I want us to build a portable articulated measuring arm: seven axes, led by hand, with a touch probe and a laser line scanner on its head. It's for toolrooms and body shops that can't carry the part to a measuring room. We sell through dealers, who demo from a car and do the first repairs, so electronics and bearings have to come out on a bench. It's a premium product: accuracy and feel come first, though we don't waste money. Plan on 600 a year.

The ball should reach anywhere in a sphere 2.5 m across, centred on the shoulder, unless the table is in the way. It should repeat a point within 0.05 mm in dusty shops at 15 to 30 °C. Probe and scanner together weigh up to 0.5 kg. People walk round the part, so the base, both links and the head must turn without end. With the arm stretched out level I want no more than 30 N in the hand. The upper arm must stay at any height while the user types, and the arm mustn't drop when someone lets go. Parked, it stays under 1.3 m above the table. Keep it under 12 kg off its mount and 20 kg with it.

It has to screw onto instrument stands, which have a male 3 1/2"-8 thread, and also stand on a bare steel table without drilling, inside a 500 mm circle. Supply is a 12 V adapter, from which it may draw 12 W, and it needs two hours without mains. We have our own machine shop, assembly and calibration room, and the usual suppliers around us: plastics, rubber, sheet metal, forgings, castings, extrusions, composites, springs, electronics, plating and paint.

The designer's answer:

**What 0.05 mm means at the far end**

I put the wrist 1,250 mm from the shoulder, so that the ball still reaches the edge of the sphere with the head bent square to the arm. The ball is another 215 mm out, 1,465 mm in all. There, 0.05 mm is 0.05 / 1,465 = 34 microradians. On an encoder read at 17.5 mm radius that is 0.6 micrometres. Gears or belts would lose this, so every encoder disk sits directly on its joint's shaft. Two opposed read heads cancel the disk's eccentricity: 0.01 mm off centre at 22 mm radius would otherwise move the ball by 0.67 mm.

Stretched out level, I estimate 35 to 43 N m of weight at the shoulder and 11 N m at the elbow. Both are still to be measured.

**Two links that fold past each other**

Swivels and hinges alternate from base to probe. Equal links of 625 mm would park lower, but the folded head would hang 625 + 215 - 625 = 215 mm below the shoulder axis, into the turret. With 750 and 500 mm the parked ball stops 31 mm above that axis, and a fold five degrees short of parallel carries it out in front. The hinge stands 78 mm off the axis of the link it carries. A housing radius of 38 and a tube radius of 30 then pass with 10 mm between them.

**Keeping the balance out of the measuring joints**

A counterweight at 200 mm would weigh 43 / 0.2 / 9.81 = 22 kg, which breaks the mass limit. A torsion spring round the hinge is compact, but its 23 N m would go through the base bearings, 23 / 0.068 = 340 N on each, and change with every pose.

So the balance has its own path. A cast skirt turns round the column on a thin ring bearing, 110 x 126 x 8. Two side plates pivot on the skirt in line with the shoulder hinge. They carry curved arms, a bridge, a carbon beam and an open collar that supports the upper tube 678 mm out. With the arm level and the lock open, the tube feels at most 28 / 0.678 = 41 N there. One 6 mm pin in a rubber bush takes the skirt round with the arm, so the ring bearing cannot fight the base pair.

The gas spring gives 450 N. Its leverage is 25 mm upright, 52 mm level and 31 mm at 120 degrees, so it lifts with at least 11, 23 and 14 N m; as the gas is compressed, the 23 may become 28. Full balance when level would take 43 / 0.0516 = 833 N, and that spring would press the upright arm back with 21 N m. So the arm stays under-balanced, and its sinking with the lock open is still to be cured. The spring's lock is there to hold the upper arm at any height.

There is one spring, on the right, so it bends the lever. The bridge would stand 1 mm from the tube; a 2 mm relief in its back makes that 3 mm.

**Swivels with a bearing at each end**

A swivel could run on one short pair of bearings in the housing. With 33 mm between their centres, 1 micrometre of give at one bearing becomes about 1,400 / 33 = 42 micrometres at the ball. So an inner tube runs the length of each link, with a preloaded pair at the housing and a thin bearing at the far end. On the upper arm these are 627 mm apart, and the same give costs 1,400 / 627 = 2.2 micrometres. A wave spring takes up the scatter in tube length, and a weak retaining compound then fixes the far outer ring without play.

The tubes are carbon fibre, 60 x 57 outside and 42 x 40 inside. Their 0.61 kg would be 1.06 kg in aluminium. Aluminium would also grow: 972 mm of outer tube x 23e-6 is 0.022 mm per kelvin, so three kelvin would spend the whole error.

**One hinge, used again**

The shoulder and elbow share one housing, with a cross bore for the hinge and a bore in line with the tube for the swivel. Each joint has the same stack: two angular contact bearings back to back, spacers ground to one length, nuts, disk and board. Six joints use the same 17 x 30 x 7 bearing; the base uses 25 x 47 x 12 with a 56 mm spacer.

The hinge cartridge is 63.04 mm in a 63 mm bore. Warming the housing by 60 K opens it by 63 x 21.5e-6 x 60 = 0.081 mm, so the cartridge slides in and later grips without play. Hinge shafts at shoulder and elbow are tempered 42CrMo4, clamped at both ends in cast yokes. Polyurethane pads and buffers end the travel.

**Leads through joints that never stop turning**

Four capsule slip rings serve the base, both links and the head. At the shoulder and elbow the leads pass through the hollow shaft and lie in a loop like a clock spring. At the wrist they leave through a slot in the cap and run round under the side cover. All seven encoders share one six-core bus, and each board makes its own 5 V.

The bus draws 12 V x 0.55 A = 6.6 W from the adapter, and charging adds up to 8.4 V x 0.5 A = 4.2 W. The battery holds 7.2 x 3 = 21.6 Wh, and the bus draws 6.8 V x 0.95 A = 6.5 W from it. At its cut-off the head gets only 5.25 V for a 5 V converter, which is thin, so the pack must step the bus up; the model doesn't do that yet.

**Standing on steel, or on a stand**

Clamps need a table edge, and suction needs a clean surface and a watched vacuum. Three switchable magnets of 1,000 N stand on a 168 mm radius under a 12 mm aluminium plate. Tipped over two of them, the third holds 1,000 x 0.252 = 252 N m, about six times the arm's moment. A lobed nut on the foot takes the 3 1/2"-8 thread. On the mount, a 60 mm spigot rises 18 mm into the foot and centres the arm before the thread engages. Hanging from the foot instead, it would need a 60 mm bore, 18 mm deep, in every customer's stand. So the foot is flat underneath, round an open bore, and on a stand someone must hold the arm upright until the thread bites.

**Making 600 a year**

Column, yokes, housings, skirt, collar and wrist body are investment castings in A356. That allows thin walls and cored pockets, and only seats, threads and holes are machined. Shafts, bearing sleeves and fittings are turned, each with its bearing seat and the thread or spigot beside it in one chucking. The lever's side plates, arms and bridge are milled. Flat plates are cut by laser. The base's shells, the grip and most covers are moulded in ABS with draft, and notches lean 4 degrees where steel shuts on steel. The shoulder's rear cover is soft TPU, because it gets knocked. Bearings, slip rings, gas spring, tubes, magnets, scanner and probe are bought.

**Assembly and repair**

The mount comes first, then the column with its shaft and encoder, the base and the battery pack. The turret and the skirt follow, then the upper arm and the lever with its spring. The forearm comes last, with wrist and head already on it. Four screws free the pack. The bus parts at a coupler on the shoulder and elbow yokes, slip rings pull out, and a hinge cartridge is drawn from a quickly warmed housing.

**Against the brief**

- Reach: met outwards and upwards, 1,465 mm to the ball against 1,250. Missed at the bottom of the sphere when the arm is on a stand: the upper arm stops 30 degrees below level, and the ball gets only about 1,030 mm below the shoulder. The elbow is then 689 mm out and 307 mm down, with the ball up to 723 mm from it. So 200 mm from the stand's axis the ball gets only 307 + √(723² - 489²) = 840 mm down, about 390 mm short. Close in, the arm's own base is in the way. Can the buyer spare this room under the shoulder and round the base? Swinging lower needs a new place for the spring.
- Repeating within 0.05 mm, 15 to 30 °C, dust: missed over the whole range of temperature, otherwise to be tested. Some 390 mm of the stretched arm is aluminium and grows 390 x 22e-6 x 15 = 0.13 mm. That needs temperature sensors and a correction, which aren't in the model yet. The bearing pairs are sealed and the hinge shafts have felt rings.
- Payload 0.5 kg: scanner and probe with stylus are 0.33 kg; the full load is to be tested.
- Endless turning: met at the base, and at both links and the head once the elbow is opened, with slip rings and no stops.
- Hand force: about 11 / 0.5 = 22 N at the wrist against 30, to be tested.
- Holding any height: to be tested. Near the lowest position the locked spring must bear 37 / 0.031 = 1,190 N.
- Not dropping: missed. With the lock open a stretched arm sinks, and the elbow has neither spring nor lock. Near upright the arm rises instead; end damping at 30 mm/s still leaves 30 / 25 x 0.75 = 0.9 m/s at the elbow. The upper arm's swivel is free too, so a forearm bent out sideways swings down. So does a bent head, and the wrist and the forearm's swivel need brakes or drag too. When the hand leaves the grip, the spring's lock must shut by itself and spring-applied brakes must hold the elbow and the upper arm's swivel. Charging must pause while they are released, which leaves them 12 - 6.6 = 5.4 W on the adapter. On battery they get under 21.6 / 2 - 6.5 = 4.3 W, and the pack must step the bus up to 12 V, or their current could starve the head.
- Parked height: met, about 1,165 mm against 1,300.
- Mass: met before the brakes are added, 15.6 kg with the mount against 20 and about 9 kg without it against 12.
- Instrument stands: met. The nut has the thread, and inside it the foot has nothing below the face that lands on the stand.
- Steel table: met, inside a 422 mm circle against 500.
- 12 W: 10.8 W before charger losses, to be tested. The charger must reach 4.2 / 5.4 = 78% efficiency; a linear one would make it 6.6 + 12 x 0.5 = 12.6 W.
- Two hours on battery: 21.6 / 6.5 = 3.3 h without the releases, to be tested.
- Repair on a bench: met for the boards, the slip rings and five of the seven bearing pairs. Drawing out the two hinge cartridges is to be tested, because the heat reaches their sleeves too. Missed for the two far bearings until a trial shows that they come out: each is trapped between its fitting and the inner tube glued to it. So tube, fitting, bearing and the swivel's shaft, which is glued into the tube's other end, are one spare, and the outer ring is held by a weak retaining compound that a puller has to break. The ring bearing under the skirt is bonded in; getting it out with heat is to be tested.
- Premium cost: not costed; it needs prices for tools, castings and bought parts at 600 a year.

**Next steps**

The model that follows doesn't have the self-shutting lock, the brakes, the bus's step-up and the temperature correction yet; all four steps hold up its release.

1. Find a release and brakes within the 12 W and the two hours, then let go of the arm in every pose.
2. Pull a far bearing, and check the weak bond for play.
3. Get the buyer's answer on reach.
4. Add the step-up, the temperature sensors and the correction, then repeat a point from 15 to 30 °C.

design.py (build123d, millimetres) builds the pieces and their assembly, and ends with product, the parts list, where each made piece names the folder of its shop programs. Part 1 of 4:

FILE: design.py
"""Portable measuring arm with seven axes, parked on its magnetic mount."""
import math
from collections import defaultdict
from contextlib import contextmanager
from functools import cache, partial

from build123d import *


# ---------------------------------------------------------------- axes and pose
SHOULDER_Z, OFFSET, UPPER_ARM, FOREARM_LENGTH, BALL_Z = 360, 78, 750, 500, 205
HEAD_OFFSET, HEAD_GAP = 30, 10
BASE_TURN, LEAN, FOLD, WRIST_TURN, WRIST_BEND, HEAD_TURN = 20, 11, 5, 122, 17, -20
SHOULDER_SWING, ELBOW_SWING, WRIST_SWING = 120, 180 - FOLD, 90  # from upright; from folded to straight; to each side

BASE = Rot(0, 0, BASE_TURN)
SHOULDER = Pos(0, 0, SHOULDER_Z)
LEVER = SHOULDER * Rot(0, LEAN, 0)
ARM = LEVER * Pos(-OFFSET, 0, 0)
ELBOW = ARM * Pos(0, 0, UPPER_ARM)
FOREARM = ELBOW * Rot(0, 180 - FOLD, 0) * Pos(-OFFSET, 0, 0)
WRIST = FOREARM * Pos(0, 0, FOREARM_LENGTH) * Rot(0, 0, WRIST_TURN)
HEAD = WRIST * Rot(0, WRIST_BEND, 0)
ON_HEAD_YOKE = Pos(-HEAD_OFFSET, 0, HEAD_GAP)
BARREL = HEAD * ON_HEAD_YOKE
PROBE = BARREL * Rot(0, 0, HEAD_TURN)

# ---------------------------------------------------------------- standard sizes
PITCH = {2: 0.4, 2.5: 0.45, 3: 0.5, 4: 0.7, 5: 0.8, 6: 1, 8: 1.25, 10: 1.5}
CLEARANCE = {2: 2.4, 2.5: 2.9, 3: 3.4, 4: 4.5, 5: 5.5, 6: 6.6, 8: 9}
CAP_HEAD = {2: 3.8, 2.5: 4.5, 3: 5.5, 4: 7, 5: 8.5, 6: 10, 8: 13}
BUTTON_HEAD = {3: (5.7, 1.65), 4: (7.6, 2.2), 6: (10.5, 3.3)}
BEARINGS = {"71903": (17, 21.2, 30, 7), "7005": (25, 32, 47, 12), "6808": (40, 44, 52, 7), "K11008": (110, 115, 126, 8)}  # bore, inner ring, outside, width
EDGE, GLUE, PRESS, FINE, BOARD = 0.3, 0.15, 0.02, 1, 1.6  # broken edges, play of a glued seat, grip of a press fit, pitch of the fine threads, board thickness
DRAFT, WIRE = 1, 1.3
SHUT_OFF, CORNER_R = 4, 1.3  # in mouldings: lean of a notch's sides, where steel shuts on steel, and radius inside the walls' corners
LEAD_IN, RETAINED, SHRUNK = 0.5, 0.04, 0.04  # chamfer of a seat, play for retaining compound, grip of a shrink fit
KEY, KEY_IN = (3, 6), 3.5  # dowels that clock a flange, and how deep they are pressed in

# ---------------------------------------------------------------- mount and base
MAGNET, MAGNET_R, MAGNET_ANGLES = (60, 64, 54), 168, (110, 230, 350)
PLATE_D, PLATE_T, SLOT_R, PILOT_D = 300, 12, (90, 135), 64
PLATE_Z = MAGNET[2] + PLATE_T
RING_D, RING_FLANGE_Z, MOUNT_Z = 116, 78, 94
MOUNT_THREAD, MOUNT_PITCH = 88.9, 3.175  # 3 1/2"-8 UN, the thread of instrument stands
NUT_D, NUT_Z, LOBE_R = 101, (80, 105), 59
FOOT_THREAD, CORE_D, CORE_Z, CORE_SHELF_Z = 70, 81, (105.5, 216), 110
CORE_BORE, SPIGOT = 72, (60, 18)  # the mounting ring's spigot is in the foot before the nut meets its thread
SHELL_Z, SHELL_WALL, SHELL_HALF = (106, 215.8), 2.6, 70
SEAM_X, DOCK_X, FRONT_X, PACK_X = -20, -72, 84, -142
NOTCH_R = (CORE_D / 2 + 0.5, 53)  # in the shells' floor and roof, round the core
FRONT_FLANK, REAR_FLANK = (-24, 195), (-12, 800)  # x of the widest place, radius
FLUTES = ((132, 58), (142, 50), (152, 42), (162, 32), (172, 19))  # height, length
BUTTON_Z, LAMP_Z, SOUNDER_Z, DOCK_Z = 160, 193, 130, 160
SOUND_HOLES, CORNER_EYE = (1, 3, 3, 5, 7), (-33, 114)  # holes in each row; the round recess in the front's lower corner
PACK_SLOPE = ((PACK_X, 136), (-114, 107))
PACK_CORNER_R = 1.1  # inside the pack: half the wall round its screws' notches
COLUMN_D, COLUMN_TOP, COLUMN_FLANGE_Z, A1_BEARING_Z = 108, 313, 220, 298
CAN_SEAT, CAN_D = 65, 68  # the column's spigot for the encoder can, wider than the board on its end, and the can's outside

# ---------------------------------------------------------------- joints
HOUSING_D, BARREL_D, BARREL_HALF, NOSE_Z, NOSE_D = 76, 70, 37, (70, 112), 64
RIM_Z, RIM_SLOPE, RIM_END = -4, 20, 54  # the slanted rear opening of the two-axis housing
CROSS_BORE, CAP_THREAD, HINGE_BEARING_Y = 63, 65, 23.5
LEDGE_Z, LEDGE_BORE, SWIVEL_BEARING_Z = (62, 72), 50, 72
SETS = {"base": ("7005", 56), "arm": ("71903", 26), "wrist": ("71903", 16)}  # bearing, spacer length
BOARD_D = {"base": 64, "arm": 54, "wrist": 42}  # encoder boards
READ_R, PLUG_R = {"base": 22, "arm": 17.5, "wrist": 13}, {"base": 20, "arm": 18, "wrist": 15}  # read heads and sockets on them
DISK_UP, BOARD_UP = 7.5, 11.5  # disk and board beyond the second bearing
BOARD_BORE, SHAFT_GAP, FELT = 15.5, 0.5, (8, 1.2)  # a cap's bore over its shaft; how much wider than its shaft a felt ring is, and how thick
SLIP_RING_O = (10, 1.5, -21.3)  # bore, cord and place of the O-ring that drives a slip ring's rotor
SLIP_BORE, NUT_SLOT, CABLE_NOTCH, KEY_NOTCH = 12.5, (4, 1.3), (6, 7), 3  # slots and notches: width, depth
POSTS = {"arm": (15, 39, 48, 14, 4, 10.5), "wrist": (13, 31, 38, 12, 3, 9)}  # half width, inner and outer face, shaft end, screw, screw offset
SPLIT, CLAMP_H = 0.25, {"arm": 13, "wrist": 7}  # half the gap of a shaft clamp, height of its cap under the screws
BUFFER, BUFFER_X = (8, 34, 5), -20  # pad on the yoke's bar, under the straight link
FOLD_BUFFER, FOLD_BUFFER_Z = (16, 12), -55  # on the forearm's housing; it lands on the upper tube's end ring
WRIST_PAD, WRIST_LUG = (5, 8, 1.5), (9, 25, 8)  # pad: length, width, thickness; stop block: start of its pads, radius, height
CABLE_X, CABLE_Z = 2, (-45, -42.5)  # the cable's way through the bar and up the post of shoulder and elbow yoke
PLUG_HOLE, PLUG_SLOT = 8, (9, 4)  # either passes a lead with its plug of 7 x 2.8
COUPLER, COUPLER_Z = (8, 3, 12), -35  # the bus parts here, on the yoke's post
LINERS = {"Yoke": (PLUG_HOLE, PLUG_HOLE, 40), "Shaft": (PLUG_HOLE, PLUG_HOLE, 4), "Head": (*PLUG_SLOT, 18), "Slot": (*PLUG_SLOT, 11)}  # slit nylon tubes, clipped over the leads in their holes: the hole's width and height, length
TUBE, INNER_TUBE, TUBE_START, INNER_START = (60, 57), (42, 40), 74, 78
UPPER_END, FORE_END = UPPER_ARM - 50, FOREARM_LENGTH - 60  # faces of the tubes' end rings
YOKE_FOOT, YOKE_BAR = -49, -37
EAR_R, EAR_Y, BADGE_D = 36, (38.5, 55), 46
SLEEVE_D, SLEEVE_Z, SLEEVE_LENGTH = 76, 148, 170
RING_NOTCHES = (6, 10, 37.5, 3.5)  # in the sleeve's rings: count, diameter, their circle's radius, depth
KNOB_Z, SPIGOT_D, KNOB_FLUTES = (-54, -35.5), 54, (10, 36.8, 4, 6)  # flutes: count, circle's radius, width, distance from the rim
WRIST_D, WRIST_HALF, NECK_Z, STUB_D, WRIST_BEARING_Y = 54, 29, -44, 27.96, 23
WRIST_EAR_R, WRIST_EAR_Y, WRIST_EAR_TILT = 28.5, (30, 46), 22
WRIST_CAP, WRIST_ROOM = (52.5, 2), 42.4  # the cap's recess, and the bore behind it
NECK_ROOF, NECK_POCKET = -28, (19.5, 7, 45, -21)  # of the cored ring in the wrist's neck; a pocket above it on each side: radius, width, half angle, roof
HEAD_BAR_Z, BARREL_PILOT, A7_BEARING_Z, FRONT_Z, SOCKET_END = (31.5, 42), 44.5, 113, (126, 132), 168
PROBE_THREAD, PROBE_FLANGE, PROBE_D, SEAT_R, SEAT_ANGLES = 22, (20, 3.3), 17, 7, (0, 125, 235)  # the uneven seat takes a probe one way only
BLOCK_X, BLOCK_Z, TONGUE_Z, GRIP_WALL = -44, 66, (76, 116), 2.2

# ---------------------------------------------------------------- counterbalance
SKIRT_R, SKIRT_BORE, SKIRT_Z, TOWER_R, PIVOT_Y = 67, 56, 217.5, 15, 68
SKIRT_ROOM_R = 61  # round, so that its wall holds the ring bearing all round
SKIRT_POCKET, SKIRT_POCKET_DEPTH = ((71.5, 7), (71.5, 33), (52, 43)), 20  # the front's corners are cored from below
PANEL, PANEL_R, PANEL_T, PERFORATION = ((0, 330, 7), (-50, 258, 6), (42, 252, 6)), SKIRT_R - 1.7, 0.8, 4
HANDLE_D, HANDLE_WALL, HANDLE_R, HANDLE_LEG, KEY_HOLE = 18, 2, 76.5, (-70, 36), 9
HANDLE = Pos(0, 0, 240) * Rot(0, 8, 0)
LEVER_Y, CHEEK_Y, LEVER_FACE, LEVER_EDGE, ARM_POCKET = (41, 53), (69, 76), -47, 2, 9
BRIDGE_Z, BRIDGE_WING, BRIDGE_POCKET, ANCHOR_Y = (208, 270), 5, 13, -52.5
BRIDGE_RELIEF = (30, 2)  # width and depth of the room in the bridge's back for the upper tube, toward which the gas spring bends the lever
BEAM, BEAM_X, TONGUE, COLLAR_Z, COLLAR_NECK = (12, 48), -39, 8.8, (672, 684), 40
COLLAR_GAP, COLLAR_FRONT, COLLAR_GRIP = 31.5, 41, 120  # half the fork's opening, its front from the tube's axis, angle of its screws from the front
GAS_Y, GAS_FOOT, GAS_TOP = -63.6, (36, 318), (-38, 261)  # the foot on the turret, the top on the lever
GAS_SEAT, GAS_HEAD, GAS_BUFFER, WASHER = GAS_Y + 5, 28, 4, 1.6  # face that the eyes lie against, length of the rod's head and of the buffer ring, washer under the upper pin


# ================================================================ drawing aids
UP, DOWN = (Align.CENTER, Align.CENTER, Align.MIN), (Align.CENTER, Align.CENTER, Align.MAX)
ADD, CUT, KEEP = Mode.ADD, Mode.SUBTRACT, Mode.INTERSECT


def sin(degrees):
    return math.sin(math.radians(degrees))


def cos(degrees):
    return math.cos(math.radians(degrees))


def tan(degrees):
    return math.tan(math.radians(degrees))


def level(z):
    """The plane of a plan (x, y) at height z."""
    return Plane.XY.offset(z)


def side(y):
    """The plane of a side view (x, z) at y; it extrudes toward -y."""
    return Plane.XZ.offset(-y)


def front(x):
    """The plane of a front view (y, z) at x."""
    return Plane.YZ.offset(x)


def outline(points, plane=Plane.XY):
    """A sketch through corners (u, v), rounded corners (u, v, radius) and arcs ("via", u, v)."""
    edges = []
    for k, p in enumerate(points):
        after = points[(k + 1) % len(points)]
        if p[0] == "via":
            edges.append(Edge.make_three_point_arc(points[k - 1][:2], p[1:], after[:2]))
        elif after[0] != "via":
            edges.append(Edge.make_line(p[:2], after[:2]))
    face = Face(Wire(edges))
    for u, v, radius in (p for p in points if p[0] != "via" and len(p) == 3):
        face = face.fillet_2d(radius, [face.vertices().sort_by_distance((u, v, 0))[0]])
    return plane.location * (face if face.normal_at().Z > 0 else -face)


def mirrored(points):
    """The other half of an outline that is symmetric about u = 0."""
    return [("via", -p[1], p[2]) if p[0] == "via" else (-p[0], *p[1:]) for p in points[::-1]]


def oblong(u0, u1, v0, v1, radius, plane=Plane.XY):
    """A rectangle with round corners."""
    return outline([(u0, v0, radius), (u1, v0, radius), (u1, v1, radius), (u0, v1, radius)], plane)


def half_section(points, place=Location()):
    """The half section of a turned piece from (diameter, z) or (diameter, z, chamfer); other square outside corners are broken."""
    corners = [Vector(p[0] / 2, p[1]) for p in points]
    sense = sum(a.cross(b).Z for a, b in zip(corners, corners[1:] + corners[:1]))
    broken = []
    for k, (p, here) in enumerate(zip(points, corners)):
        back, on = corners[k - 1] - here, corners[(k + 1) % len(corners)] - here
        square = abs(back.dot(on)) < 1e-6 and on.cross(back).Z * sense > 0 and here.X > 0 and min(back.length, on.length) > 2.5 * EDGE
        size = p[2] if len(p) > 2 else EDGE * square
        broken += [here + back.normalized() * size, here + on.normalized() * size] if size else [here]
    return place * outline([(c.X, c.Y) for c in broken], Plane.XZ)


def turned(points, place=Location(), mode=ADD):
    """Revolves a half section about the z axis of place."""
    revolve(half_section(points, place), Axis.Z.located(place), mode=mode)


def ring(outside, bore, z0, z1):
    return [(bore, z0), (outside, z0), (outside, z1), (bore, z1)]


def block(x0, x1, y0, y1, z0, z1, mode=ADD):
    with Locations(((x0 + x1) / 2, (y0 + y1) / 2, (z0 + z1) / 2)):
        Box(abs(x1 - x0), abs(y1 - y0), abs(z1 - z0), mode=mode)


def seat(at, out=(0, 0, 1)):
    """A place on a face, with z pointing out of it."""
    return Location(Plane(at, z_dir=out))


def bolt_circle(count, d, z, out=1, start=0):
    return [seat((d / 2 * cos(a), d / 2 * sin(a), z), (0, 0, out)) for a in (start + 360 * k / count for k in range(count))]


def lifted(seats, by):
    return [s * Pos(0, 0, by) for s in seats]


def plug(seats, d, depth, mode=ADD):
    """A round body under each seat."""
    with Locations(*seats):
        Cylinder(d / 2, depth, align=DOWN, mode=mode)


def boss(seats, d, depth, mode=ADD):
    """A moulded boss under each seat; it widens toward its root."""
    with Locations(*seats):
        Cone(d / 2 + depth * tan(DRAFT), d / 2, depth, align=DOWN, mode=mode)


def cored(seats, d, depth):
    """A moulded hole under each seat; d is its size half way down."""
    boss(lifted([s * Rot(180, 0, 0) for s in seats], depth), d - depth * tan(DRAFT), depth, CUT)


def drill(seats, d, depth):
    plug(seats, d, depth, CUT)


def plug_hole(place, depth):
    """Drilled for a lead with its plug; it ends in the drill's point."""
    drill([place], PLUG_HOLE, depth)
    with Locations(place * Pos(0, 0, -depth)):
        Cone(0, PLUG_HOLE / 2, PLUG_HOLE / 2 / tan(59), align=DOWN, mode=CUT)


def tap(seats, m, depth):
    """A blind thread, with its tap drill three pitches deeper."""
    drill(seats, m, depth)
    drill(seats, m - PITCH[m], depth + 3 * PITCH[m])


def countersink(seats, m, depth):
    """For ISO 10642 screws."""
    drill(seats, CLEARANCE[m], depth)
    with Locations(*seats):
        Cone(m / 2, 1.12 * m, 0.62 * m, align=DOWN, mode=CUT)


def counterbore(seats, m, head, depth):
    """For ISO 4762 screws; the seats are where the heads bear."""
    drill(seats, CLEARANCE[m], depth)
    drill(lifted(seats, head), CAP_HEAD[m] + 0.5, head)


def lead_in(seats, d):
    """Chamfers the mouth of a bore under each seat."""
    with Locations(*seats):
        Cone(d / 2 - 0.1, d / 2 + LEAD_IN, LEAD_IN + 0.1, align=DOWN, mode=CUT)


def key_hole(place, pressed):
    """For a dowel: pressed into the one flange, a slip fit in the other."""
    drill([place], KEY[0] + (-PRESS if pressed else PRESS), KEY_IN + pressed)


def flute(start, middle, end, radius):
    """Cuts a round groove along the arc through three points."""
    path = Edge.make_three_point_arc(start, middle, end)
    add(Solid.sweep(Face(Wire.make_circle(radius, Plane(path @ 0, z_dir=path % 0))), path), mode=CUT)


def outer_corners(body):
    """The edges at which a body's faces meet in an outside corner; of a room, they are the inside corners of its walls."""
    found, faces = [], [(face, face.edges()) for face in body.faces()]
    for edge in body.edges():
        normals = [face.normal_at(edge @ 0.5) for face, edges in faces if edge in edges]
        if normals[0].get_angle(normals[-1]) > 30 and not body.is_inside(edge @ 0.5 + (normals[0] - normals[-1]) * 0.05):
            found.append(edge)
    return found


def round_piece(points):
    with BuildPart() as piece:
        turned(points)
    return piece.part


# ================================================================ standard parts
def make_screw(name):
    standard, size = name.split()
    m, length = (float(v) for v in size.lstrip("M").split("x"))
    tip = [(0, -length), (m, -length, 0.12 * m)]
    if standard == "ISO4762":
        top, key, head = m, 0.8 * m, [(m, 0), (CAP_HEAD[m], 0, 0), (CAP_HEAD[m], m, 0.1 * m)]
    elif standard == "ISO10642":
        top, key, head = 0, 0.63 * m, [(m, -0.62 * m), (2.24 * m, 0)]
    elif standard == "ISO4026":
        top, key, head = 0, 0.5 * m, [(m, 0, 0)]
    else:
        across, top = BUTTON_HEAD.get(m, (1.9 * m, 0.83 * m))
        key, head = 0.63 * m, [(m, 0), (across, 0, 0), (across, 0.15 * top), (0.88 * across, 0.55 * top), (0.5 * across, top)]
    with BuildPart() as screw:
        turned(tip + head + [(0, top)])
        with BuildSketch(level(top)):
            RegularPolygon(key / 2, 6, major_radius=False)
        extrude(amount=-0.4 * m, mode=CUT)
    return screw.part


def make_thin_nut(m, across, height):
    with BuildPart() as nut:
        with BuildSketch():
            RegularPolygon(across / 2, 6, major_radius=False)
            Circle(m / 2, mode=CUT)
        extrude(amount=height)
    return nut.part


def make_dowel(d, length):
    return round_piece([(0, 0), (d, 0), (d, length), (0, length)])


def make_bearing_ring(size, inner):
    """The outer ring carries the shields, and the balls that run in the inner ring's groove."""
    bore, shoulder, outside, width = BEARINGS[size]
    d, deep = (shoulder, 1.6) if inner else (shoulder + 0.02, 1.6)
    race = [(d, width / 2 + deep, 0), (d - deep, width / 2), (d, width / 2 - deep, 0)]
    return round_piece([(d, width), *race, (d, 0), *[(bore if inner else outside, z) for z in (0, width)]])


def make_buffer():
    return Box(*BUFFER, align=UP)


def make_fold_buffer():
    d, high = FOLD_BUFFER
    return round_piece([(0, -5), (4, -5), (4, 0), (d, 0), (d, high, 1), (0, high)])


def make_liner(wide, high, length):
    with BuildPart() as liner:
        with BuildSketch():
            for less, mode in ((0.1, ADD), (0.9, CUT)):
                SlotOverall(wide - less, high - less, mode=mode) if wide > high else Circle((wide - less) / 2, mode=mode)
            Rectangle(0.4, high, align=(Align.CENTER, Align.MIN), mode=CUT)
        extrude(amount=length)
    return liner.part


def make_o_ring(bore, cord):
    return Torus((bore + cord) / 2, cord / 2)


def make_wrist_pad():
    return Box(*WRIST_PAD, align=UP)


def make_bumper():
    return round_piece([(0, -3), (8.4, -3), (10, 0), (0, 0)])


def make_tube(size, length):
    """A tube, bought cut to length."""
    with BuildPart() as tube:
        Cylinder(size[0] / 2, length, align=UP)
        Cylinder(size[1] / 2, length, align=UP, mode=CUT)
    return tube.part


# ================================================================ mount
MAGNETS = [Rot(0, 0, a) * Pos(MAGNET_R, 0, 0) for a in MAGNET_ANGLES]
RING_SCREWS = bolt_circle(6, 102, RING_FLANGE_Z - 5.5, start=20)


def make_magnet():
    """Switchable magnet with its turn knob facing outward."""
    deep, wide, high = MAGNET
    with BuildPart() as magnet:
        extrude(oblong(-deep / 2, deep / 2, -wide / 2, wide / 2, 4), high)
        extrude(outline([(-12, 0), (12, 0), (0, 7)], front(-deep / 2)), deep, mode=CUT)
        plug([seat((deep / 2 + 3, 0, high / 2), (1, 0, 0))], 34, 3)
        extrude(oblong(-16, 16, high / 2 - 4, high / 2 + 4, 3, front(deep / 2 + 3)), 9)
        drill([seat((0, 0, high))], 8, 16)
    return magnet.part


def make_mount_plate():
    with BuildPart() as plate:
        with BuildSketch(level(MAGNET[2])) as plan:
            Circle(PLATE_D / 2)
            with PolarLocations(MAGNET_R - 12, 3, MAGNET_ANGLES[0]):
                SlotCenterToCenter(24, 60)
            fillet([v for v in plan.vertices() if abs(math.hypot(v.X, v.Y) - PLATE_D / 2) < 0.01 and abs(v.Y) > 1], 12)
            with PolarLocations(sum(SLOT_R) / 2, 6, MAGNET_ANGLES[0] + 30):
                SlotCenterToCenter(SLOT_R[1] - SLOT_R[0], 11, mode=CUT)
            Circle(PILOT_D / 2, mode=CUT)  # pilot of the mounting ring
        extrude(amount=PLATE_T)
        drill([m * Pos(0, 0, PLATE_Z) for m in MAGNETS], CLEARANCE[8], PLATE_T)
        drill(lifted(RING_SCREWS, -6.5), 5, PLATE_T)
    return plate.part


def make_magnet_disc():
    with BuildPart() as disc:
        turned([(CLEARANCE[8], 0), (56, 0), (56, 8, 2), (CLEARANCE[8], 8, 0)])
        countersink([seat((0, 0, 8))], 8, 8)
    return disc.part


def make_mounting_ring():
    """Its thread is hard anodised and greased, so that the foot nut does not seize on it."""
    z, (d, length) = RING_FLANGE_Z, SPIGOT
    with BuildPart() as mount:
        turned([(d - 5, PLATE_Z - 3), (PILOT_D - 0.05, PLATE_Z - 3), (PILOT_D - 0.05, PLATE_Z), (RING_D, PLATE_Z), (RING_D, z, 1), (84.5, z), (84.5, z + 5),
                (MOUNT_THREAD, z + 5, 0), (MOUNT_THREAD, MOUNT_Z, 2), (d - 0.1, MOUNT_Z), (d - 0.1, MOUNT_Z + length, 1), (d - 5, MOUNT_Z + length)])
        counterbore(RING_SCREWS, 5, 5.5, 7)
    return mount.part


def make_foot_nut():
    """Captive on the foot; it draws the foot down on the mounting ring."""
    low, high = NUT_Z
    with BuildPart() as nut:
        with BuildSketch(level(low)) as plan:
            Circle(NUT_D / 2)
            with PolarLocations(LOBE_R - 6, 4, 45):
                SlotCenterToCenter(12, 15)
            fillet([v for v in plan.vertices() if abs(math.hypot(v.X, v.Y) - NUT_D / 2) < 0.01 and abs(v.Y) > 1], 7)
        extrude(amount=high - low)
        turned([(0, low), (MOUNT_THREAD, low, 0), (MOUNT_THREAD, MOUNT_Z), (90, MOUNT_Z, 0), (90, MOUNT_Z + 5, 0), (76.6, MOUNT_Z + 5), (76.6, high, 0), (0, high)], mode=CUT)
    return nut.part


def make_foot():
    z, top, d = MOUNT_Z, CORE_Z[0], SPIGOT[0]
    with BuildPart() as foot:
        turned([(0, top + 9), (d, top + 9), (d, z, 0.8), (84.5, z), (84.5, z + 5), (76, z + 5), (76, top), (67.6, top), (67.6, top + 3),
                (FOOT_THREAD, top + 3, 0), (FOOT_THREAD, top + 12, 1), (0, top + 12)])
        drill(bolt_circle(2, 72, z, -1), 5, 4)  # for a pin spanner
    return foot.part


# ================================================================ base
COLUMN_SCREWS = bolt_circle(6, 91, CORE_Z[1] - 6, -1)
SHELL_SCREWS = [seat((36.5, y * 29, SHELL_Z[0] + 0.6), (0, 0, -1)) for y in (-1, 1)]
DOCK_FOOT = 3  # what the dock's screws clamp against the core
DOCK_SCREWS = [seat((-CORE_D / 2 - DOCK_FOOT, 0, z), (-1, 0, 0)) for z in (123, 197)]  # behind the pack
LID_SCREWS = [seat((DOCK_X, y, DOCK_Z), (1, 0, 0)) for y in (-59, 59)]  # their heads locate the pack in the dock
PORTS = {"Socket": ("2 poles", 45), "USB socket": ("4 poles", 90), "Scanner socket": ("3 poles", 135)}  # contacts, and the angle between the two keys: no plug fits another's socket
PACK_SCREWS = [seat((-104, y, z), (-1, 0, 0)) for y in (-53, 53) for z in (130, 199)]
MAIN_BOARD, PACK_BOARD = Location(Plane((DOCK_X + 8, 0, DOCK_Z), (0, 1, 0), (1, 0, 0))), Location(Plane((DOCK_X - 10, 0, DOCK_Z), (0, -1, 0), (-1, 0, 0)))
BOARD_SIZE, BOARD_HOLES = (84, 56), [(x, y) for x in (-37, 37) for y in (-23, 23)]  # main and pack board
MAIN_PLUGS = {"bus": (0, -9), "button": (-28, -5), "sounder": (-28, -16), "lamp 1": (-28, 5), "lamp 2": (-28, 12), "lamp 3": (-28, 19)}
PACK_PLUGS = {"supply": (24, -16), "USB": (3, -16), "scanner": (-25, -16), "battery": (-22, 16)}
SLOPE_OUT = Vector(PACK_SLOPE[1][1] - PACK_SLOPE[0][1], 0, PACK_SLOPE[0][0] - PACK_SLOPE[1][0]).normalized()
SOCKETS = [seat(((PACK_SLOPE[0][0] + PACK_SLOPE[1][0]) / 2, y, (PACK_SLOPE[0][1] + PACK_SLOPE[1][1]) / 2), SLOPE_OUT) for y in (-30, -4, 32)]
BUTTON = seat((FRONT_X + 0.5, 0, BUTTON_Z), (1, 0, 0))
LAMPS = [seat((FRONT_X - 7.5, y, LAMP_Z), (1, 0, 0)) for y in (-14, 0, 14)]
SOUNDER, SOUNDER_SEAT = seat((FRONT_X - 9, 0, SOUNDER_Z), (-1, 0, 0)), (10.5, 2.5)
GRILLE = [seat((FRONT_X, 3.2 * (k - (count - 1) / 2), SOUNDER_Z + 4.2 * (2 - row)), (1, 0, 0)) for row, count in enumerate(SOUND_HOLES) for k in range(count)]


def make_base_core():
    """Carries the column on the foot."""
    (low, top), shelf = CORE_Z, CORE_SHELF_Z
    with BuildPart() as core:
        turned([(FOOT_THREAD, low, 0), (CORE_D, low), (CORE_D, shelf), (104, shelf), (104, shelf + 4), (CORE_D, shelf + 4), (CORE_D, top - 6),
                (104, top - 6), (104, top), (CORE_BORE, top, LEAD_IN), (CORE_BORE, low + 11), (FOOT_THREAD, low + 11, 0)])
        drill(COLUMN_SCREWS, CLEARANCE[5], 6)
        drill(lifted(COLUMN_SCREWS, top - 6 - shelf), 9.5, 4)  # the column's screws and their driver pass here
        drill(lifted(SHELL_SCREWS, SHELL_Z[0] + 0.6 - shelf), 3, 4)
        drill(lifted(DOCK_SCREWS, -DOCK_FOOT), 4, 6)
        drill([seat((-CORE_D / 2, 0, DOCK_Z), (-1, 0, 0))], 10, 6)  # cable way; its grommet is slit
    return core.part


@cache
def base_body(rear, wall=0):
    """The skin of the base before or behind its seam, or the room a wall inside it."""
    (low, top), (centre, radius) = SHELL_Z, REAR_FLANK if rear else FRONT_FLANK
    w, fall = wall, tan(0.6)
    ends = [(SEAM_X + w * (1 if rear else -1), low + w), (SEAM_X + w * (1 if rear else -1), top - w)]
    if rear:
        view = [(DOCK_X, top - w - 0.6), (PACK_X + 10 + w, top - w - 4.5), (PACK_X + w, PACK_SLOPE[0][1] + 0.4 * w), (PACK_SLOPE[1][0] + 0.4 * w, PACK_SLOPE[1][1] + w)]
    else:
        view = [(FRONT_X - 10 - 0.7 * w, top - w - 94 * fall), ("via", FRONT_X - w, BUTTON_Z), (FRONT_X - 8 - 0.7 * w, low + w + 96 * fall)]
    with BuildPart() as body:
        extrude(outline(ends + view, side(SHELL_HALF + 5)), 2 * SHELL_HALF + 10)
        for hand in (1, -1):
            d = 2 * (radius - w)
            flank = Pos(centre, hand * (SHELL_HALF - radius), 0) * Rot(0, 0, -90 * hand)
            turned([(0, low - 1), (d - 5, low - 1), (d, low + 12), (d - 8, top + 1), (0, top + 1)], flank, KEEP)
    return body.part


def coved(room, radius=CORNER_R):
    """A shell's room with its corners rounded, but for those at its open end."""
    return room.fillet(radius, [e for e in outer_corners(room) if abs(e.center().X - SEAM_X) > 2 * SHELL_WALL])


def shell_notches(rear, proud=1):
    """The notches by which a shell passes round the core; those of the front shell open toward the seam."""
    with BuildPart(mode=Mode.PRIVATE) as notches:
        for r, z0, z1 in zip(NOTCH_R, (SHELL_Z[0] - proud, SHELL_Z[1] - 6), (CORE_SHELF_Z + 1, SHELL_Z[1] + proud)):
            if rear:
                plug([seat((0, 0, z1))], 2 * r, z1 - z0)
            else:
                x, y, mouth = r * sin(SHUT_OFF), r * cos(SHUT_OFF), SEAM_X - 1
                wide = y + (x - mouth) * tan(SHUT_OFF)
                extrude(outline([(mouth, -wide), (x, -y), ("via", r, 0), (x, y), (mouth, wide)], level(z0)), z1 - z0)
    return notches.part


def floor_pads():
    """Ribs from the front wall to under the core's shelf."""
    for x, y, _ in (s.position for s in SHELL_SCREWS):
        ends = [(at, (at - x - 9.5) * tan(0.7)) for at in (x - 6, FRONT_X)]
        loft([outline([(y - 3.5 - more, SHELL_Z[0] + 2), (y + 3.5 + more, SHELL_Z[0] + 2), (y + 3.5 + more, CORE_SHELF_Z + more), (y - 3.5 - more, CORE_SHELF_Z + more)], front(at)) for at, more in ends], ruled=True)


def sunk_in_floor(seats):
    countersink(seats, 3, 4)
    drill(lifted(seats, 1), 6.72, 1)


def front_holes():
    with BuildPart(mode=Mode.PRIVATE) as holes:
        plug(GRILLE, 1.4, 9.5)
        plug([seat((FRONT_X, *CORNER_EYE), (1, 0, 0))], 5.5, 7)
    return holes.part


def make_base_shell(drilled=True):
    with BuildPart() as shell:
        add(base_body(False))
        add(coved(base_body(False, SHELL_WALL)), mode=CUT)
        with BuildPart():
            floor_pads()
            boss([SOUNDER], 13.6, 9)
            add(base_body(False, 1), mode=KEEP)
        add(shell_notches(False), mode=CUT)
        centre, flank = FRONT_FLANK
        for z, length in FLUTES:
            radius, span = flank - 4 * (z - SHELL_Z[0] - 12) / (SHELL_Z[1] - SHELL_Z[0] - 11), math.degrees(length / flank)
            for hand in (1, -1):
                way = [Vector(centre + (radius + up) * sin(a), hand * (SHELL_HALF - flank + (radius + up) * cos(a)), z) for a, up in ((4, 1.7), (4 + span / 2, 2.2), (4 + span, 3.1))]
                flute(*way, 3)
        plug([BUTTON], 30, 4.5)
        drill([BUTTON], 16.2, 5)
        plug(lifted(LAMPS, 2.5), 6, 2.5)
        drill(lifted(LAMPS, 8), 3.1, 8)
        drill([SOUNDER], *SOUNDER_SEAT)
        add(front_holes(), mode=CUT)
        if drilled:
            sunk_in_floor(SHELL_SCREWS)
    return shell.part


def dock_saddles():
    """Two bosses with a web each reach from the dock's wall to the core, and bear on it."""
    wall, reach = DOCK_X + 1, -CORE_D / 2 + 7
    for z in (s.position.Z for s in DOCK_SCREWS):
        boss([seat((reach, 0, z), (1, 0, 0))], 11.4, reach - wall)
        loft([outline([(-y, z - t), (y, z - t), (y, z + t), (-y, z + t)], front(x)) for x, y, t in ((wall, 26, 1.3), (reach, 22, 0.85))], ruled=True)
    plug([seat((0, 0, CORE_Z[1]))], CORE_D, CORE_Z[1] - CORE_Z[0], CUT)


def make_dock():
    """The middle section of the base: it holds the main board and takes the pack."""
    with BuildPart() as room:
        add(base_body(True, SHELL_WALL))
        block(PACK_X, DOCK_X + SHELL_WALL, -80, 80, 100, 220, CUT)
    with BuildPart() as dock:
        add(base_body(True))
        block(PACK_X - 1, DOCK_X, -80, 80, 100, 220, CUT)
        add(coved(room.part), mode=CUT)
        with BuildPart():
            dock_saddles()
        wall = dock.faces().filter_by(Plane.YZ).sort_by_distance((DOCK_X + SHELL_WALL, 0, DOCK_Z))[0]
        fillet([e for root in wall.inner_wires() for e in root.edges()], CORNER_R)
        boss([s * Rot(180, 0, 0) for s in DOCK_SCREWS], 7.5, 30, CUT)
        drill(DOCK_SCREWS, CLEARANCE[4], DOCK_FOOT + 1)
        drill(lifted(LID_SCREWS, SHELL_WALL), 4.5, SHELL_WALL)
        add(shell_notches(True), mode=CUT)
        posts = [MAIN_BOARD * Pos(x, y) for x, y in BOARD_HOLES]
        boss(posts, 7.5, 5.5)
        drill(posts, 4, 6.5)
        inserts = lifted(PACK_SCREWS, -104 - DOCK_X)
        boss([s * Pos(0, 0, -8) * Rot(180, 0, 0) for s in inserts], 8, 6)
        drill(inserts, 4, 8)
        extrude(oblong(-16, 16, DOCK_Z - 5.5, DOCK_Z + 5.5, 1, front(DOCK_X)), SHELL_WALL, mode=CUT)
    return dock.part


def corner_notches(grow, mode):
    """The four notches for the pack's screws, or the wall round them."""
    for s in PACK_SCREWS:
        y, z, hand = s.position.Y, s.position.Z, math.copysign(1, s.position.Y)
        ends = [(x, hand * (4 + grow + more), 5 + grow + more) for x, more in ((s.position.X + grow, 0), (PACK_X - 2, 0.6))]
        loft([oblong(min(y - dy, y + hand * 25), max(y - dy, y + hand * 25), z - dz, z + dz, 2 + grow, front(x)) for x, dy, dz in ends], ruled=True, mode=mode)


@cache
def pack_room(wall):
    with BuildPart() as room:
        add(base_body(True, wall))
        corner_notches(wall * 0.8, CUT)
    return room.part


VENT = [(x, 0) for x in range(-116, -86, 4)]


def make_pack_case(drilled=True):
    with BuildPart() as case:
        add(base_body(True))
        block(DOCK_X, SEAM_X + 1, -80, 80, 100, 220, CUT)
        corner_notches(0, CUT)
        add(coved(pack_room(SHELL_WALL), PACK_CORNER_R), mode=CUT)
        tubes = [seat((DOCK_X - 2, s.position.Y, s.position.Z), (1, 0, 0)) for s in PACK_SCREWS]
        boss(tubes, 7, 28.5)
        boss(PACK_SCREWS, CLEARANCE[3], 31, CUT)
        with BuildPart():  # ribs on the side walls take the lid's screws
            for _, y, z in (s.position for s in LID_SCREWS):
                ends = [(x, math.copysign(r, y), r) for x, r in ((DOCK_X - 2, 2.2), (PACK_X, 2.85))]
                loft([outline([(y, z - r), ("via", y - dy, z), (y, z + r), (1.2 * y, z + r), (1.2 * y, z - r)], front(x)) for x, dy, r in ends], ruled=True)
            add(base_body(True, 1), mode=KEEP)
        cored(lifted(LID_SCREWS, -2), 1.8, 6)
        for x, y in VENT:
            extrude(oblong(x - 1, x + 1, y - 30, y + 30, 0.9, level(SHELL_Z[1])), -8.5, mode=CUT)
        if drilled:
            drill(SOCKETS, 12.2, 4)
    return case.part


def make_pack_lid():
    """Closes the pack and spreads its heat into the dock."""
    with BuildPart() as lid:
        extrude(outline([(-61.5, 110.2), (61.5, 110.2), (64, 119), (60.2, 211.6), (-60.2, 211.6), (-64, 119)], front(DOCK_X)), -2)
        drill(lifted(PACK_SCREWS, -104 - DOCK_X + 2), CLEARANCE[3], 2)
        drill(LID_SCREWS, 2.4, 2)
        drill([PACK_BOARD * Pos(x, y, -8) for x, y in BOARD_HOLES], 4.2, 2)
        extrude(oblong(-16, 16, DOCK_Z - 5.5, DOCK_Z + 5.5, 1, front(DOCK_X)), -2, mode=CUT)
    return lid.part


def make_base_board():
    """The bare main board or pack board."""
    with BuildPart() as board:
        extrude(oblong(-BOARD_SIZE[0] / 2, BOARD_SIZE[0] / 2, -BOARD_SIZE[1] / 2, BOARD_SIZE[1] / 2, 3), BOARD)
        drill([seat((x, y, BOARD)) for x, y in BOARD_HOLES], 3.2, BOARD)
    return board.part


def make_dock_connector(male):
    """Hangs under its board."""
    with BuildPart() as connector:
        block(-15, 15, -4.5, 4.5, -10 if male else -8, 0)
        if male:
            block(-12, 12, -2, 2, -15, -10)
        else:
            block(-12.1, 12.1, -2.1, 2.1, -8, -2.5, CUT)
    return connector.part


def make_battery():
    """Two 18650 cells with their protection, in shrink sleeve."""
    with BuildPart() as battery:
        extrude(oblong(0, 19, -19, 19, 8, side(35)), 70)
    return battery.part


def port_keys(angle, wide, high, z0, z1, mode):
    with PolarLocations(4, 2, 0, angle, endpoint=True), Locations((0, 0, z0)):
        Box(2 * high, wide, z1 - z0, align=UP, mode=mode)


def make_socket(angle):
    with BuildPart() as socket:
        turned([(0, -18), (9, -18), (9, -12), (12, -12), (12, 0), (15, 0), (15, 1.5), (8, 1.5), (8, -8), (0, -8)])
        port_keys(angle, 1.4, 0.8, -4, 1.5, CUT)
    return socket.part


def make_plug(angle):
    with BuildPart() as piece:
        turned([(0, -7), (8, -7), (8, 1.5), (13, 1.5), (13, 5), (15, 5), (15, 22), (12, 24), (12, 30), (8, 38), (0, 38)])
        port_keys(angle, 1.2, 0.7, -3.5, 1.5, ADD)
    return piece.part


def make_power_button():
    return round_piece([(0, -22), (12, -22), (12, -14), (16, -14), (16, 0), (27, 0), (27, 2.5, 1), (13, 2.5), (13, 1.5), (11, 1.5), (11, 3), (0, 3)])


def make_lamp():
    with BuildPart() as lamp:
        turned([(0, 0), (3.8, 0, 0), (3.8, 1, 0), (3, 1), (3, 3.7), (2.2, 4.8), (0, 5.16)])
        for x in (-1.5, 1):
            block(x, x + 0.5, -0.25, 0.25, -4, 0)
    return lamp.part


# ================================================================ encoder cartridges
# Its two angular contact bearings are a matched pair and stand back to back: clamped on spacers of one length, they run under the preload that is ground into them.
# Their seats are js4 on the shaft and JS5 in the bore: a push fit at the nominal size.
def stack(kind):
    """Length over both bearings."""
    size, spacer = SETS[kind]
    return 2 * BEARINGS[size][3] + spacer


def ring_thread(kind):
    return 50 if kind == "base" else 32


def board_screws(size, z):
    return bolt_circle(3, BOARD_D[size] - 5.5, z, start=90)


def encoder_plug(size, outgoing):
    return PLUG_R[size] * cos(30 if outgoing else 150), PLUG_R[size] * sin(30)


def bearing_bore(kind, size):
    """Inside of a cartridge, from the board's seat down to the shoulder."""
    end, outside, m, room = stack(kind), BEARINGS[SETS[kind][0]][2], ring_thread(kind), max(BOARD_D[size] - 10, 33)
    return [(room, end + BOARD_UP), (room, end + 5), (m, end + 5, 0), (m, end + 1, 0), (m + 0.4, end + 1), (m + 0.4, end - 1), (outside, end - 1, LEAD_IN), (outside, 0), (outside - 4, 0)]


def as_cutter(points):
    """A bore's outline as a half section to cut with: it keeps its lead-ins and has no other broken corners."""
    return [(*p, 0)[:3] for p in points]


def shaft_seat(kind):
    """Outside of a shaft, from its shoulder to the end of the disk nut's thread."""
    end, d = stack(kind), BEARINGS[SETS[kind][0]][0]
    return [(d, 0), (d, end - 1, 0.3), (d - 1.5, end - 1), (d - 1.5, end + 1), (d, end + 1, 0), (d, end + 10, 0.6)]


def make_spacer(kind, inner, stock=0):
    """Inner and outer spacer are ground together, to one length within 0.002."""
    (bore, shoulder, outside, _), ends = BEARINGS[SETS[kind][0]], (-stock, SETS[kind][1] + stock)
    return round_piece([(*p, EDGE + stock) for p in (ring(bore + 3.6, bore + 0.1, *ends) if inner else ring(outside - 0.1, outside - 3.6, *ends))])


def spanner_slots(z):
    block(-30, 30, -NUT_SLOT[0] / 2, NUT_SLOT[0] / 2, z - NUT_SLOT[1], z, CUT)


def make_ring_nut(kind):
    """Clamps the outer rings."""
    m, outside = ring_thread(kind), BEARINGS[SETS[kind][0]][2]
    with BuildPart() as nut:
        turned([(outside - 5, 0), (outside - 0.5, 0), (outside - 0.5, 1), (m, 1, 0.6), (m, 5, 0.6), (outside - 5, 5)])
        spanner_slots(5)
    return nut.part


def make_disk_nut(kind):
    """Clamps the inner rings and carries the encoder disk."""
    m = BEARINGS[SETS[kind][0]][0]
    with BuildPart() as nut:
        turned([(m, 0, 0), (m + 4, 0), (m + 4, 1), (m + 7, 1), (m + 7, DISK_UP), (m + 4, DISK_UP), (m + 4, 10), (m, 10, 0)])
        spanner_slots(10)
    return nut.part


def make_encoder_disk(size):
    return make_tube((BOARD_D[size] - 12, (29 if size == "base" else 21) + GLUE), 1)


def make_encoder_board(size):
    with BuildPart() as board:
        Cylinder(BOARD_D[size] / 2, BOARD, align=UP)
        drill([seat((0, 0, BOARD))], BOARD_BORE, BOARD)
        drill(board_screws(size, BOARD), 2.2, BOARD)
    return board.part


def make_slip_ring(fixed):
    """A capsule with a plugged lead at each end. It floats in rubber, in the board's grommet and on an O-ring in the hollow shaft, and pulls out."""
    if fixed:
        return round_piece([(0, 4), (14, 4), (14, 1), (11.5, 1), (11.5, -18), (5.2, -18), (5.2, -6), (0, -6)])
    d, groove = SLIP_BORE - 0.3, [(SLIP_RING_O[0], SLIP_RING_O[2] + z) for z in (1, -1)]
    return round_piece([(0, -6.5), (5, -6.5), (5, -18.5), (d, -18.5), (d, groove[0][1], 0), *groove, (d, groove[1][1], 0), (d, -24), (0, -24)])


def make_board_grommet():
    return round_piece([(11.5, 1), (19, 1), (19, 0), (BOARD_BORE, 0), (BOARD_BORE, -BOARD), (17, -BOARD), (15, -BOARD - 1), (11.5, -BOARD - 1)])


def make_felt_ring(shaft):
    return make_tube((shaft + FELT[0], shaft), FELT[1])


# ================================================================ A1: column and shoulder yoke
A1 = Pos(0, 0, A1_BEARING_Z) * Rot(180, 0, 0)
STRAIGHT_STOP = seat((BUFFER_X, 0, -BARREL_D / 2 - BUFFER[2]))
SHOULDER_YOKE_Z = (-52, STRAIGHT_STOP.position.Z)
SHOULDER_YOKE_SCREWS = bolt_circle(3, 33, SHOULDER_YOKE_Z[1] - 5)
SHOULDER_YOKE_KEY = Rot(0, 0, -60) * seat((17, 0, SHOULDER_YOKE_Z[0]))
SHAFT_KEY = seat((0, -sum(POSTS["arm"][1:3]) / 2, -POSTS["arm"][3] / 2))  # a dowel in the right post's seat clocks the hinge shaft
BAND_SCREW = seat((COLUMN_D / 2, 0, SHOULDER_YOKE_Z[1] - 3), (1, 0, 0))
BUFFER_SLOT, DECK_CORNER = (BUFFER[0] / 2 + 0.6 - BUFFER_X, BUFFER[1] / 2 + 0.4), (35, EAR_Y[0] - 1)  # where the slots in the deck of the yoke's cover end
DRIVE_PIN, DRIVE_PIN_Z, DRIVE_BUSH = 6, -19, (10, 6)  # one pin in a rubber bush takes the skirt round with the yoke, and locates neither
DRIVE_SEAT = seat((0, -POSTS["arm"][2], DRIVE_PIN_Z), (0, -1, 0))


def column_casting(stock=0):
    low, board = CORE_Z[1], A1_BEARING_Z - stack("base") - BOARD_UP
    with BuildPart() as column:
        turned([(42, low - 3 - stock), (42, A1_BEARING_Z + 2), (54, A1_BEARING_Z + 2), (55, low + 8), (61, low + 5), (COLUMN_D - 5, low + 5), (COLUMN_D - 5, COLUMN_TOP, 0), (COLUMN_D, COLUMN_TOP, 0),
                (COLUMN_D, COLUMN_FLANGE_Z + 8), (110 - RETAINED + 2 * stock, COLUMN_FLANGE_Z + 8, LEAD_IN), (110 - RETAINED + 2 * stock, COLUMN_FLANGE_Z + stock), (114.5 + 2 * stock, COLUMN_FLANGE_Z + stock), (114.5 + 2 * stock, low - stock),
                (CORE_BORE - 0.05 + 2 * stock, low - stock), (CORE_BORE - 0.05 + 2 * stock, low - 3 - stock), (CAN_SEAT + 2 * stock, low - 3 - stock), (CAN_SEAT + 2 * stock, board - stock), (52, board - stock, 0), (52, low - 3 - stock)])
        for k in range(len(COLUMN_SCREWS)):  # bosses for the core's screws
            extrude(Rot(0, 0, 360 * k / len(COLUMN_SCREWS)) * outline([(40, -5.5, 5), (53, -5.5), (53, 5.5), (40, 5.5, 5)], level(low + 2)), 10)
    return column.part


def make_column():
    with BuildPart() as column:
        add(column_casting())
        turned([(0, stack("base") + BOARD_UP), *as_cutter(bearing_bore("base", "base")), (43, -3, 0), (0, -3)], A1, CUT)
        drill(lifted(COLUMN_SCREWS, -6), 5, 12)
        tap([A1 * s for s in board_screws("base", stack("base") + BOARD_UP)], 2, 5)
    return column.part


def make_base_shaft():
    head = A1_BEARING_Z - SHOULDER_Z - SHOULDER_YOKE_Z[0]
    with BuildPart() as shaft:
        turned([(20.5, head - 3), (23.95, head - 3), (23.95, head), (44, head), (44, -3), (30, -3), (30, 0), *shaft_seat("base"),
                (SLIP_BORE, stack("base") + 10), (SLIP_BORE, 66, 0), (20.5, 66)])
        drill([A1.inverse() * SHOULDER * s for s in lifted(SHOULDER_YOKE_SCREWS, -7)], 5, 7)
        key_hole(A1.inverse() * SHOULDER * SHOULDER_YOKE_KEY, True)
    return shaft.part


def make_encoder_can():
    """Keeps dust from the base encoder; its thin rim is pressed on the column's spigot, and is levered off for service."""
    bore = CAN_SEAT - 0.08
    return round_piece([(bore, 0, LEAD_IN), (CAN_D, 0), (CAN_D, 26, 1.5), (10, 26), (10, 24.5), (bore, 24.5)])


def yoke_posts(kind, way=-1, stock=0):
    """Clamp seats and screw places of a yoke whose posts run from the hinge along z (way)."""
    half, inner, outer, d, m, offset = POSTS[kind]
    return [seat((x, y * (inner + outer) / 2, way * (SPLIT - stock)), (0, 0, -way)) for y in (-1, 1) for x in (-offset, offset)]


def machine_posts(kind, way=-1):
    half, inner, outer, d, m, offset = POSTS[kind]
    drill([seat((0, outer + 1, 0), (0, 1, 0))], d, 2 * outer + 2)
    tap(yoke_posts(kind, way), m, 2.25 * m)
    if kind == "arm":
        drill(lifted([SHAFT_KEY], 0.5), KEY[0] - PRESS, KEY[1] - 0.5)


def arm_posts(foot, stock):
    """Posts and cross bar of the shoulder and elbow yokes."""
    half, inner, outer, d, *_ = POSTS["arm"]
    extrude(outline([(-outer, foot[0]), (outer, foot[0]), (outer, stock - SPLIT), (inner - stock, stock - SPLIT), (inner - stock, -12), (inner, -12), (inner, foot[1], 1.5), (-inner, foot[1], 1.5),
                     (-inner, -12), (stock - inner, -12), (stock - inner, stock - SPLIT), (-outer, stock - SPLIT)] if stock else
                    [(-outer, foot[0]), (outer, foot[0]), (outer, -SPLIT), (inner, -SPLIT), (inner, foot[1], 1.5), (-inner, foot[1], 1.5), (-inner, -SPLIT), (-outer, -SPLIT)], front(-half)), 2 * half)


def cable_way(z, outer=POSTS["arm"][2]):
    """From the yoke's middle to the outer face of its left post."""
    plug_hole(seat((CABLE_X, outer, z), (0, 1, 0)), outer)


def liner_seat(z):
    return seat((CABLE_X, POSTS["arm"][2] - LINERS["Yoke"][2], z), (0, 1, 0))


def shoulder_yoke_casting(stock=0):
    low, top = SHOULDER_YOKE_Z
    with BuildPart() as yoke:
        arm_posts((low + 1, top), stock)
        plug([seat((0, 0, top))], 46, top - low + stock)
        block(BUFFER_X - BUFFER[0] / 2 - 0.5, 0, -BUFFER[1] / 2 - 0.5, BUFFER[1] / 2 + 0.5, top - 8, top)
        with BuildSketch(level(top)):
            Circle(COLUMN_D / 2 - 2.15)
            Rectangle(COLUMN_D, 10, mode=KEEP)
        extrude(amount=-6)
    return yoke.part

def make_shoulder_yoke():
    with BuildPart() as yoke:
        add(shoulder_yoke_casting())
        machine_posts("arm")
        drill([seat((0, 0, SHOULDER_YOKE_Z[0]), (0, 0, -1))], 24, 3.5)
        lead_in([seat((0, 0, SHOULDER_YOKE_Z[0]), (0, 0, -1))], 24)
        key_hole(SHOULDER_YOKE_KEY * Rot(180, 0, 0), False)
        drill([seat((0, 0, SHOULDER_YOKE_Z[0]), (0, 0, -1))], 16, 10)
        counterbore(SHOULDER_YOKE_SCREWS, 5, 5, 7)
        cable_way(CABLE_Z[0])
        tap([Rot(0, 0, a) * BAND_SCREW * Pos(0, 0, -2.15) for a in (0, 180)], 3, 7)
        drill([DRIVE_SEAT], DRIVE_BUSH[0], 9)
    return yoke.part


def make_drive_bush():
    (d, length), bore = DRIVE_BUSH, DRIVE_PIN - 0.2
    return round_piece([(bore, -length), (d + 0.2, -length), (d + 0.2, 0), (d + 3, 0), (d + 3, 1), (bore, 1)])


def make_clamp_cap(kind):
    """The wrist's cap is stepped, so that it swings inside the stop block."""
    (half, inner, outer, d, m, offset), h = POSTS[kind], CLAMP_H[kind]
    top = [(half, h, 1), (-half, h, 1)] if kind == "arm" else [(half, h), (5.5, h, 3.2), (3, h + 3, 2), (-3, h + 3, 2), (-5.5, h, 3.2), (-half, h)]
    with BuildPart() as cap:
        extrude(outline([(-half, SPLIT), (half, SPLIT), *top], side((outer - inner) / 2)), outer - inner)
        drill([seat((0, 5, 0), (0, 1, 0))], d, 10)
        drill([seat((x, 0, h + 2)) for x in (-offset, offset)], CLEARANCE[m], h + 2)
    return cap.part


@cache
def yoke_cover_body(wall):
    """Half of the shoulder yoke's cover, or the room a wall inside it."""
    w, r, deck = wall, EAR_R - wall, -36.5 - wall
    with BuildPart() as body:
        extrude(outline([(-w, -46.3 - w), (60, -46.3 - w + 0.6 * (w == 0)), (60, deck - 0.7), (40 - w, deck - 0.5), ("via", 33 - w, -30), (r * cos(32), -r * sin(32)), ("via", r, 0), (0, r), *[(-w, r)] * (w > 0)], side(60)), 120)
        plug([seat((0, 0, 40))], COLUMN_D - 2 * w, 100, KEEP)
        extrude(outline([(-5, deck + 0.06), (60, deck - 0.7), (60, 40), (-5, 40)], side(EAR_Y[0] - 0.5 * w)), 2 * EAR_Y[0] - w, mode=CUT)
    return body.part


def deck_slots():
    """They let the deck of the yoke's cover slide past the buffer and between the posts."""
    (end, half), (tip, edge), lean = BUFFER_SLOT, DECK_CORNER, tan(SHUT_OFF)
    mouth = half + (end + 1) * lean
    with BuildPart(mode=Mode.PRIVATE) as room:
        extrude(outline([(-1, -mouth), (end, -half, 1), (end, half, 1), (-1, mouth)], level(SHOULDER_YOKE_Z[1])), 6)
        for y in (-1, 1):
            extrude(outline([(-1, y * (edge - (tip + 1) * lean)), (tip, y * edge), (-1, y * edge)], level(SHOULDER_YOKE_Z[1])), 6)
    return room.part


def make_shoulder_yoke_cover():
    with BuildPart() as cover:
        add(yoke_cover_body(0))
        add(yoke_cover_body(2), mode=CUT)
        drill([BAND_SCREW], CLEARANCE[3], 3)
        drill([seat((0, 60, DRIVE_PIN_Z), (0, 1, 0))], DRIVE_PIN + 1, 120)
        add(deck_slots(), mode=CUT)
    return cover.part


# ================================================================ two-axis housing (A2 with A3, A4 with A5)
HINGE = Pos(OFFSET, HINGE_BEARING_Y, 0) * Rot(90, 0, 0)
SWIVEL = Pos(0, 0, SWIVEL_BEARING_Z) * Rot(180, 0, 0)
SWIVEL_SCREWS = bolt_circle(4, 62, LEDGE_Z[0] - 4, -1, 45)
JOINT_BOARD, JOINT_BOARD_HOLES = Pos(30, 0, -6) * Rot(180, 0, 0), [(1, -28), (1, 28)]
JOINT_PLUGS = {"bus": (3.5, 0), "hinge": (3.5, 12), "swivel": (-5, -12)}
TAB_T, TAB_SEATS = 2.6, {y: Pos(0, y * (BARREL_HALF - 1.9), 0) * Rot(-0.7 * y, 0, 0) for y in (-1, 1)}  # the tabs lean out with the cover's draft
TAB_SCREWS = [TAB_SEATS[y] * seat((29.5, y * TAB_T, 15), (0, y, 0)) for y in (-1, 1)]
SHAFT_HOLE = seat((-10, 0, -5.5), (-1, 0, 0))  # the cable leaves the hinge shaft's bore here
KEY_PIN = seat((OFFSET + 28.5, BARREL_HALF, 0), (0, 1, 0))
BUMPER = FOREARM.inverse() * ELBOW * seat((TUBE[0] / 2 + FOLD_BUFFER[1], 0, FOLD_BUFFER_Z), (-1, 0, 0))  # square to the end ring when the elbow is folded
CORNER_SCREWS = [seat((47.5, y, -24.5), (0, 0, -1)) for y in (-26.5, 26.5)]  # of the shoulder's rear cover
SHAFT_CLOCK = {"upper arm": Rot(0, 0, LEAN), "forearm": Rot(0, 0, -FOLD)}  # a hinge shaft stands square to its yoke


def rim(x):
    return RIM_Z - x * tan(RIM_SLOPE)


def tab_outline():
    return outline([(19.6, rim(19.6) - 2), (39.4, rim(39.4) - 2), (33.5, 17), ("via", 29.5, 20.3), (25.5, 17)], side(0))


def housing_pocket():
    """The cored room behind the rear cover."""
    with BuildPart() as room:
        extrude(oblong(8, 43, -33.5, 33.5, 4, level(30)), -70)
        block(40, 47, -22, 22, -40, -17.5)
        block(40, 51, -8, 8, -40, -3)  # the cables' window into the cross bore
        for x, y in JOINT_BOARD_HOLES:
            extrude(oblong(25, 35, y - 4 if y > 0 else -40, 40 if y > 0 else y + 4, 3, level(JOINT_BOARD.position.Z)), 40, mode=CUT)
        plug([seat((0, 0, LEDGE_Z[0] - 1))], HOUSING_D - 6, 100)
    return room.part


def housing_casting(stock=0):
    r, b = HOUSING_D / 2, BARREL_D / 2
    with BuildPart() as housing:
        turned([(0, -30), (HOUSING_D, -30, 0), (HOUSING_D, NOSE_Z[0]), (NOSE_D, NOSE_Z[1]), (0, NOSE_Z[1])])
        extrude(outline([(5, -b), (OFFSET, -b), ("via", OFFSET + b, 0), (OFFSET, b), ("via", 48, 33.5), (5, 43)], side(BARREL_HALF)), 2 * BARREL_HALF)
        extrude(outline([(-r - 1, rim(-r - 1)), (RIM_END, rim(RIM_END)), (RIM_END, -40), (-r - 1, -40)], side(40)), 80, mode=CUT)
        plug([BUMPER], FOLD_BUFFER[0] + 1, 5)
        add(housing_pocket(), mode=CUT)
        for y, place in TAB_SEATS.items():
            extrude(place * outline([(19, -15), (40.6, -24), (34, 17.2), ("via", 29.5, 20.8), (25, 17.2)], side(0)), -3 * y, mode=CUT)
        drill([seat((0, 0, NOSE_Z[1]))], TUBE[0] + GLUE - 2 * stock, NOSE_Z[1] - LEDGE_Z[1] - 2 - stock)
        drill([seat((0, 0, NOSE_Z[1]))], LEDGE_BORE - 2 * stock, 60)
        drill([seat((OFFSET, -BARREL_HALF, 0), (0, -1, 0))], CROSS_BORE - 2 * stock, 2 * BARREL_HALF - 4 - stock)
        drill([seat((OFFSET, BARREL_HALF, 0), (0, 1, 0))], 22, 6)
    return housing.part


def make_two_axis_housing():
    mouth = Pos(OFFSET, -BARREL_HALF, 0) * Rot(-90, 0, 0)
    with BuildPart() as housing:
        add(housing_casting())
        turned([(0, 0), (CAP_THREAD, 0, 0), (CAP_THREAD, 6), (CAP_THREAD + 0.4, 6), (CAP_THREAD + 0.4, 8, 0), (CROSS_BORE + 2 * LEAD_IN, 8), (CROSS_BORE - 0.2, 8.1 + LEAD_IN), (0, 8.1 + LEAD_IN)], mouth, CUT)
        drill([seat((0, 0, LEDGE_Z[0] - 1), (0, 0, -1))], HOUSING_D - 6.5, 1)
        lead_in([seat((0, 0, LEDGE_Z[0]), (0, 0, -1))], LEDGE_BORE)
        lead_in([seat((0, 0, NOSE_Z[1]))], TUBE[0] + GLUE)
        drill([BUMPER], 4, 7)
        tap(lifted(CORNER_SCREWS, -2.5), 2.5, 6.2)
        tap(lifted(SWIVEL_SCREWS, -4), 3, 7)
        tap([JOINT_BOARD * Pos(x, y) for x, y in JOINT_BOARD_HOLES], 2.5, 6)
        tap(lifted(TAB_SCREWS, -TAB_T), 3, 7)
        drill([KEY_PIN], 3 - PRESS, 4)
    return housing.part
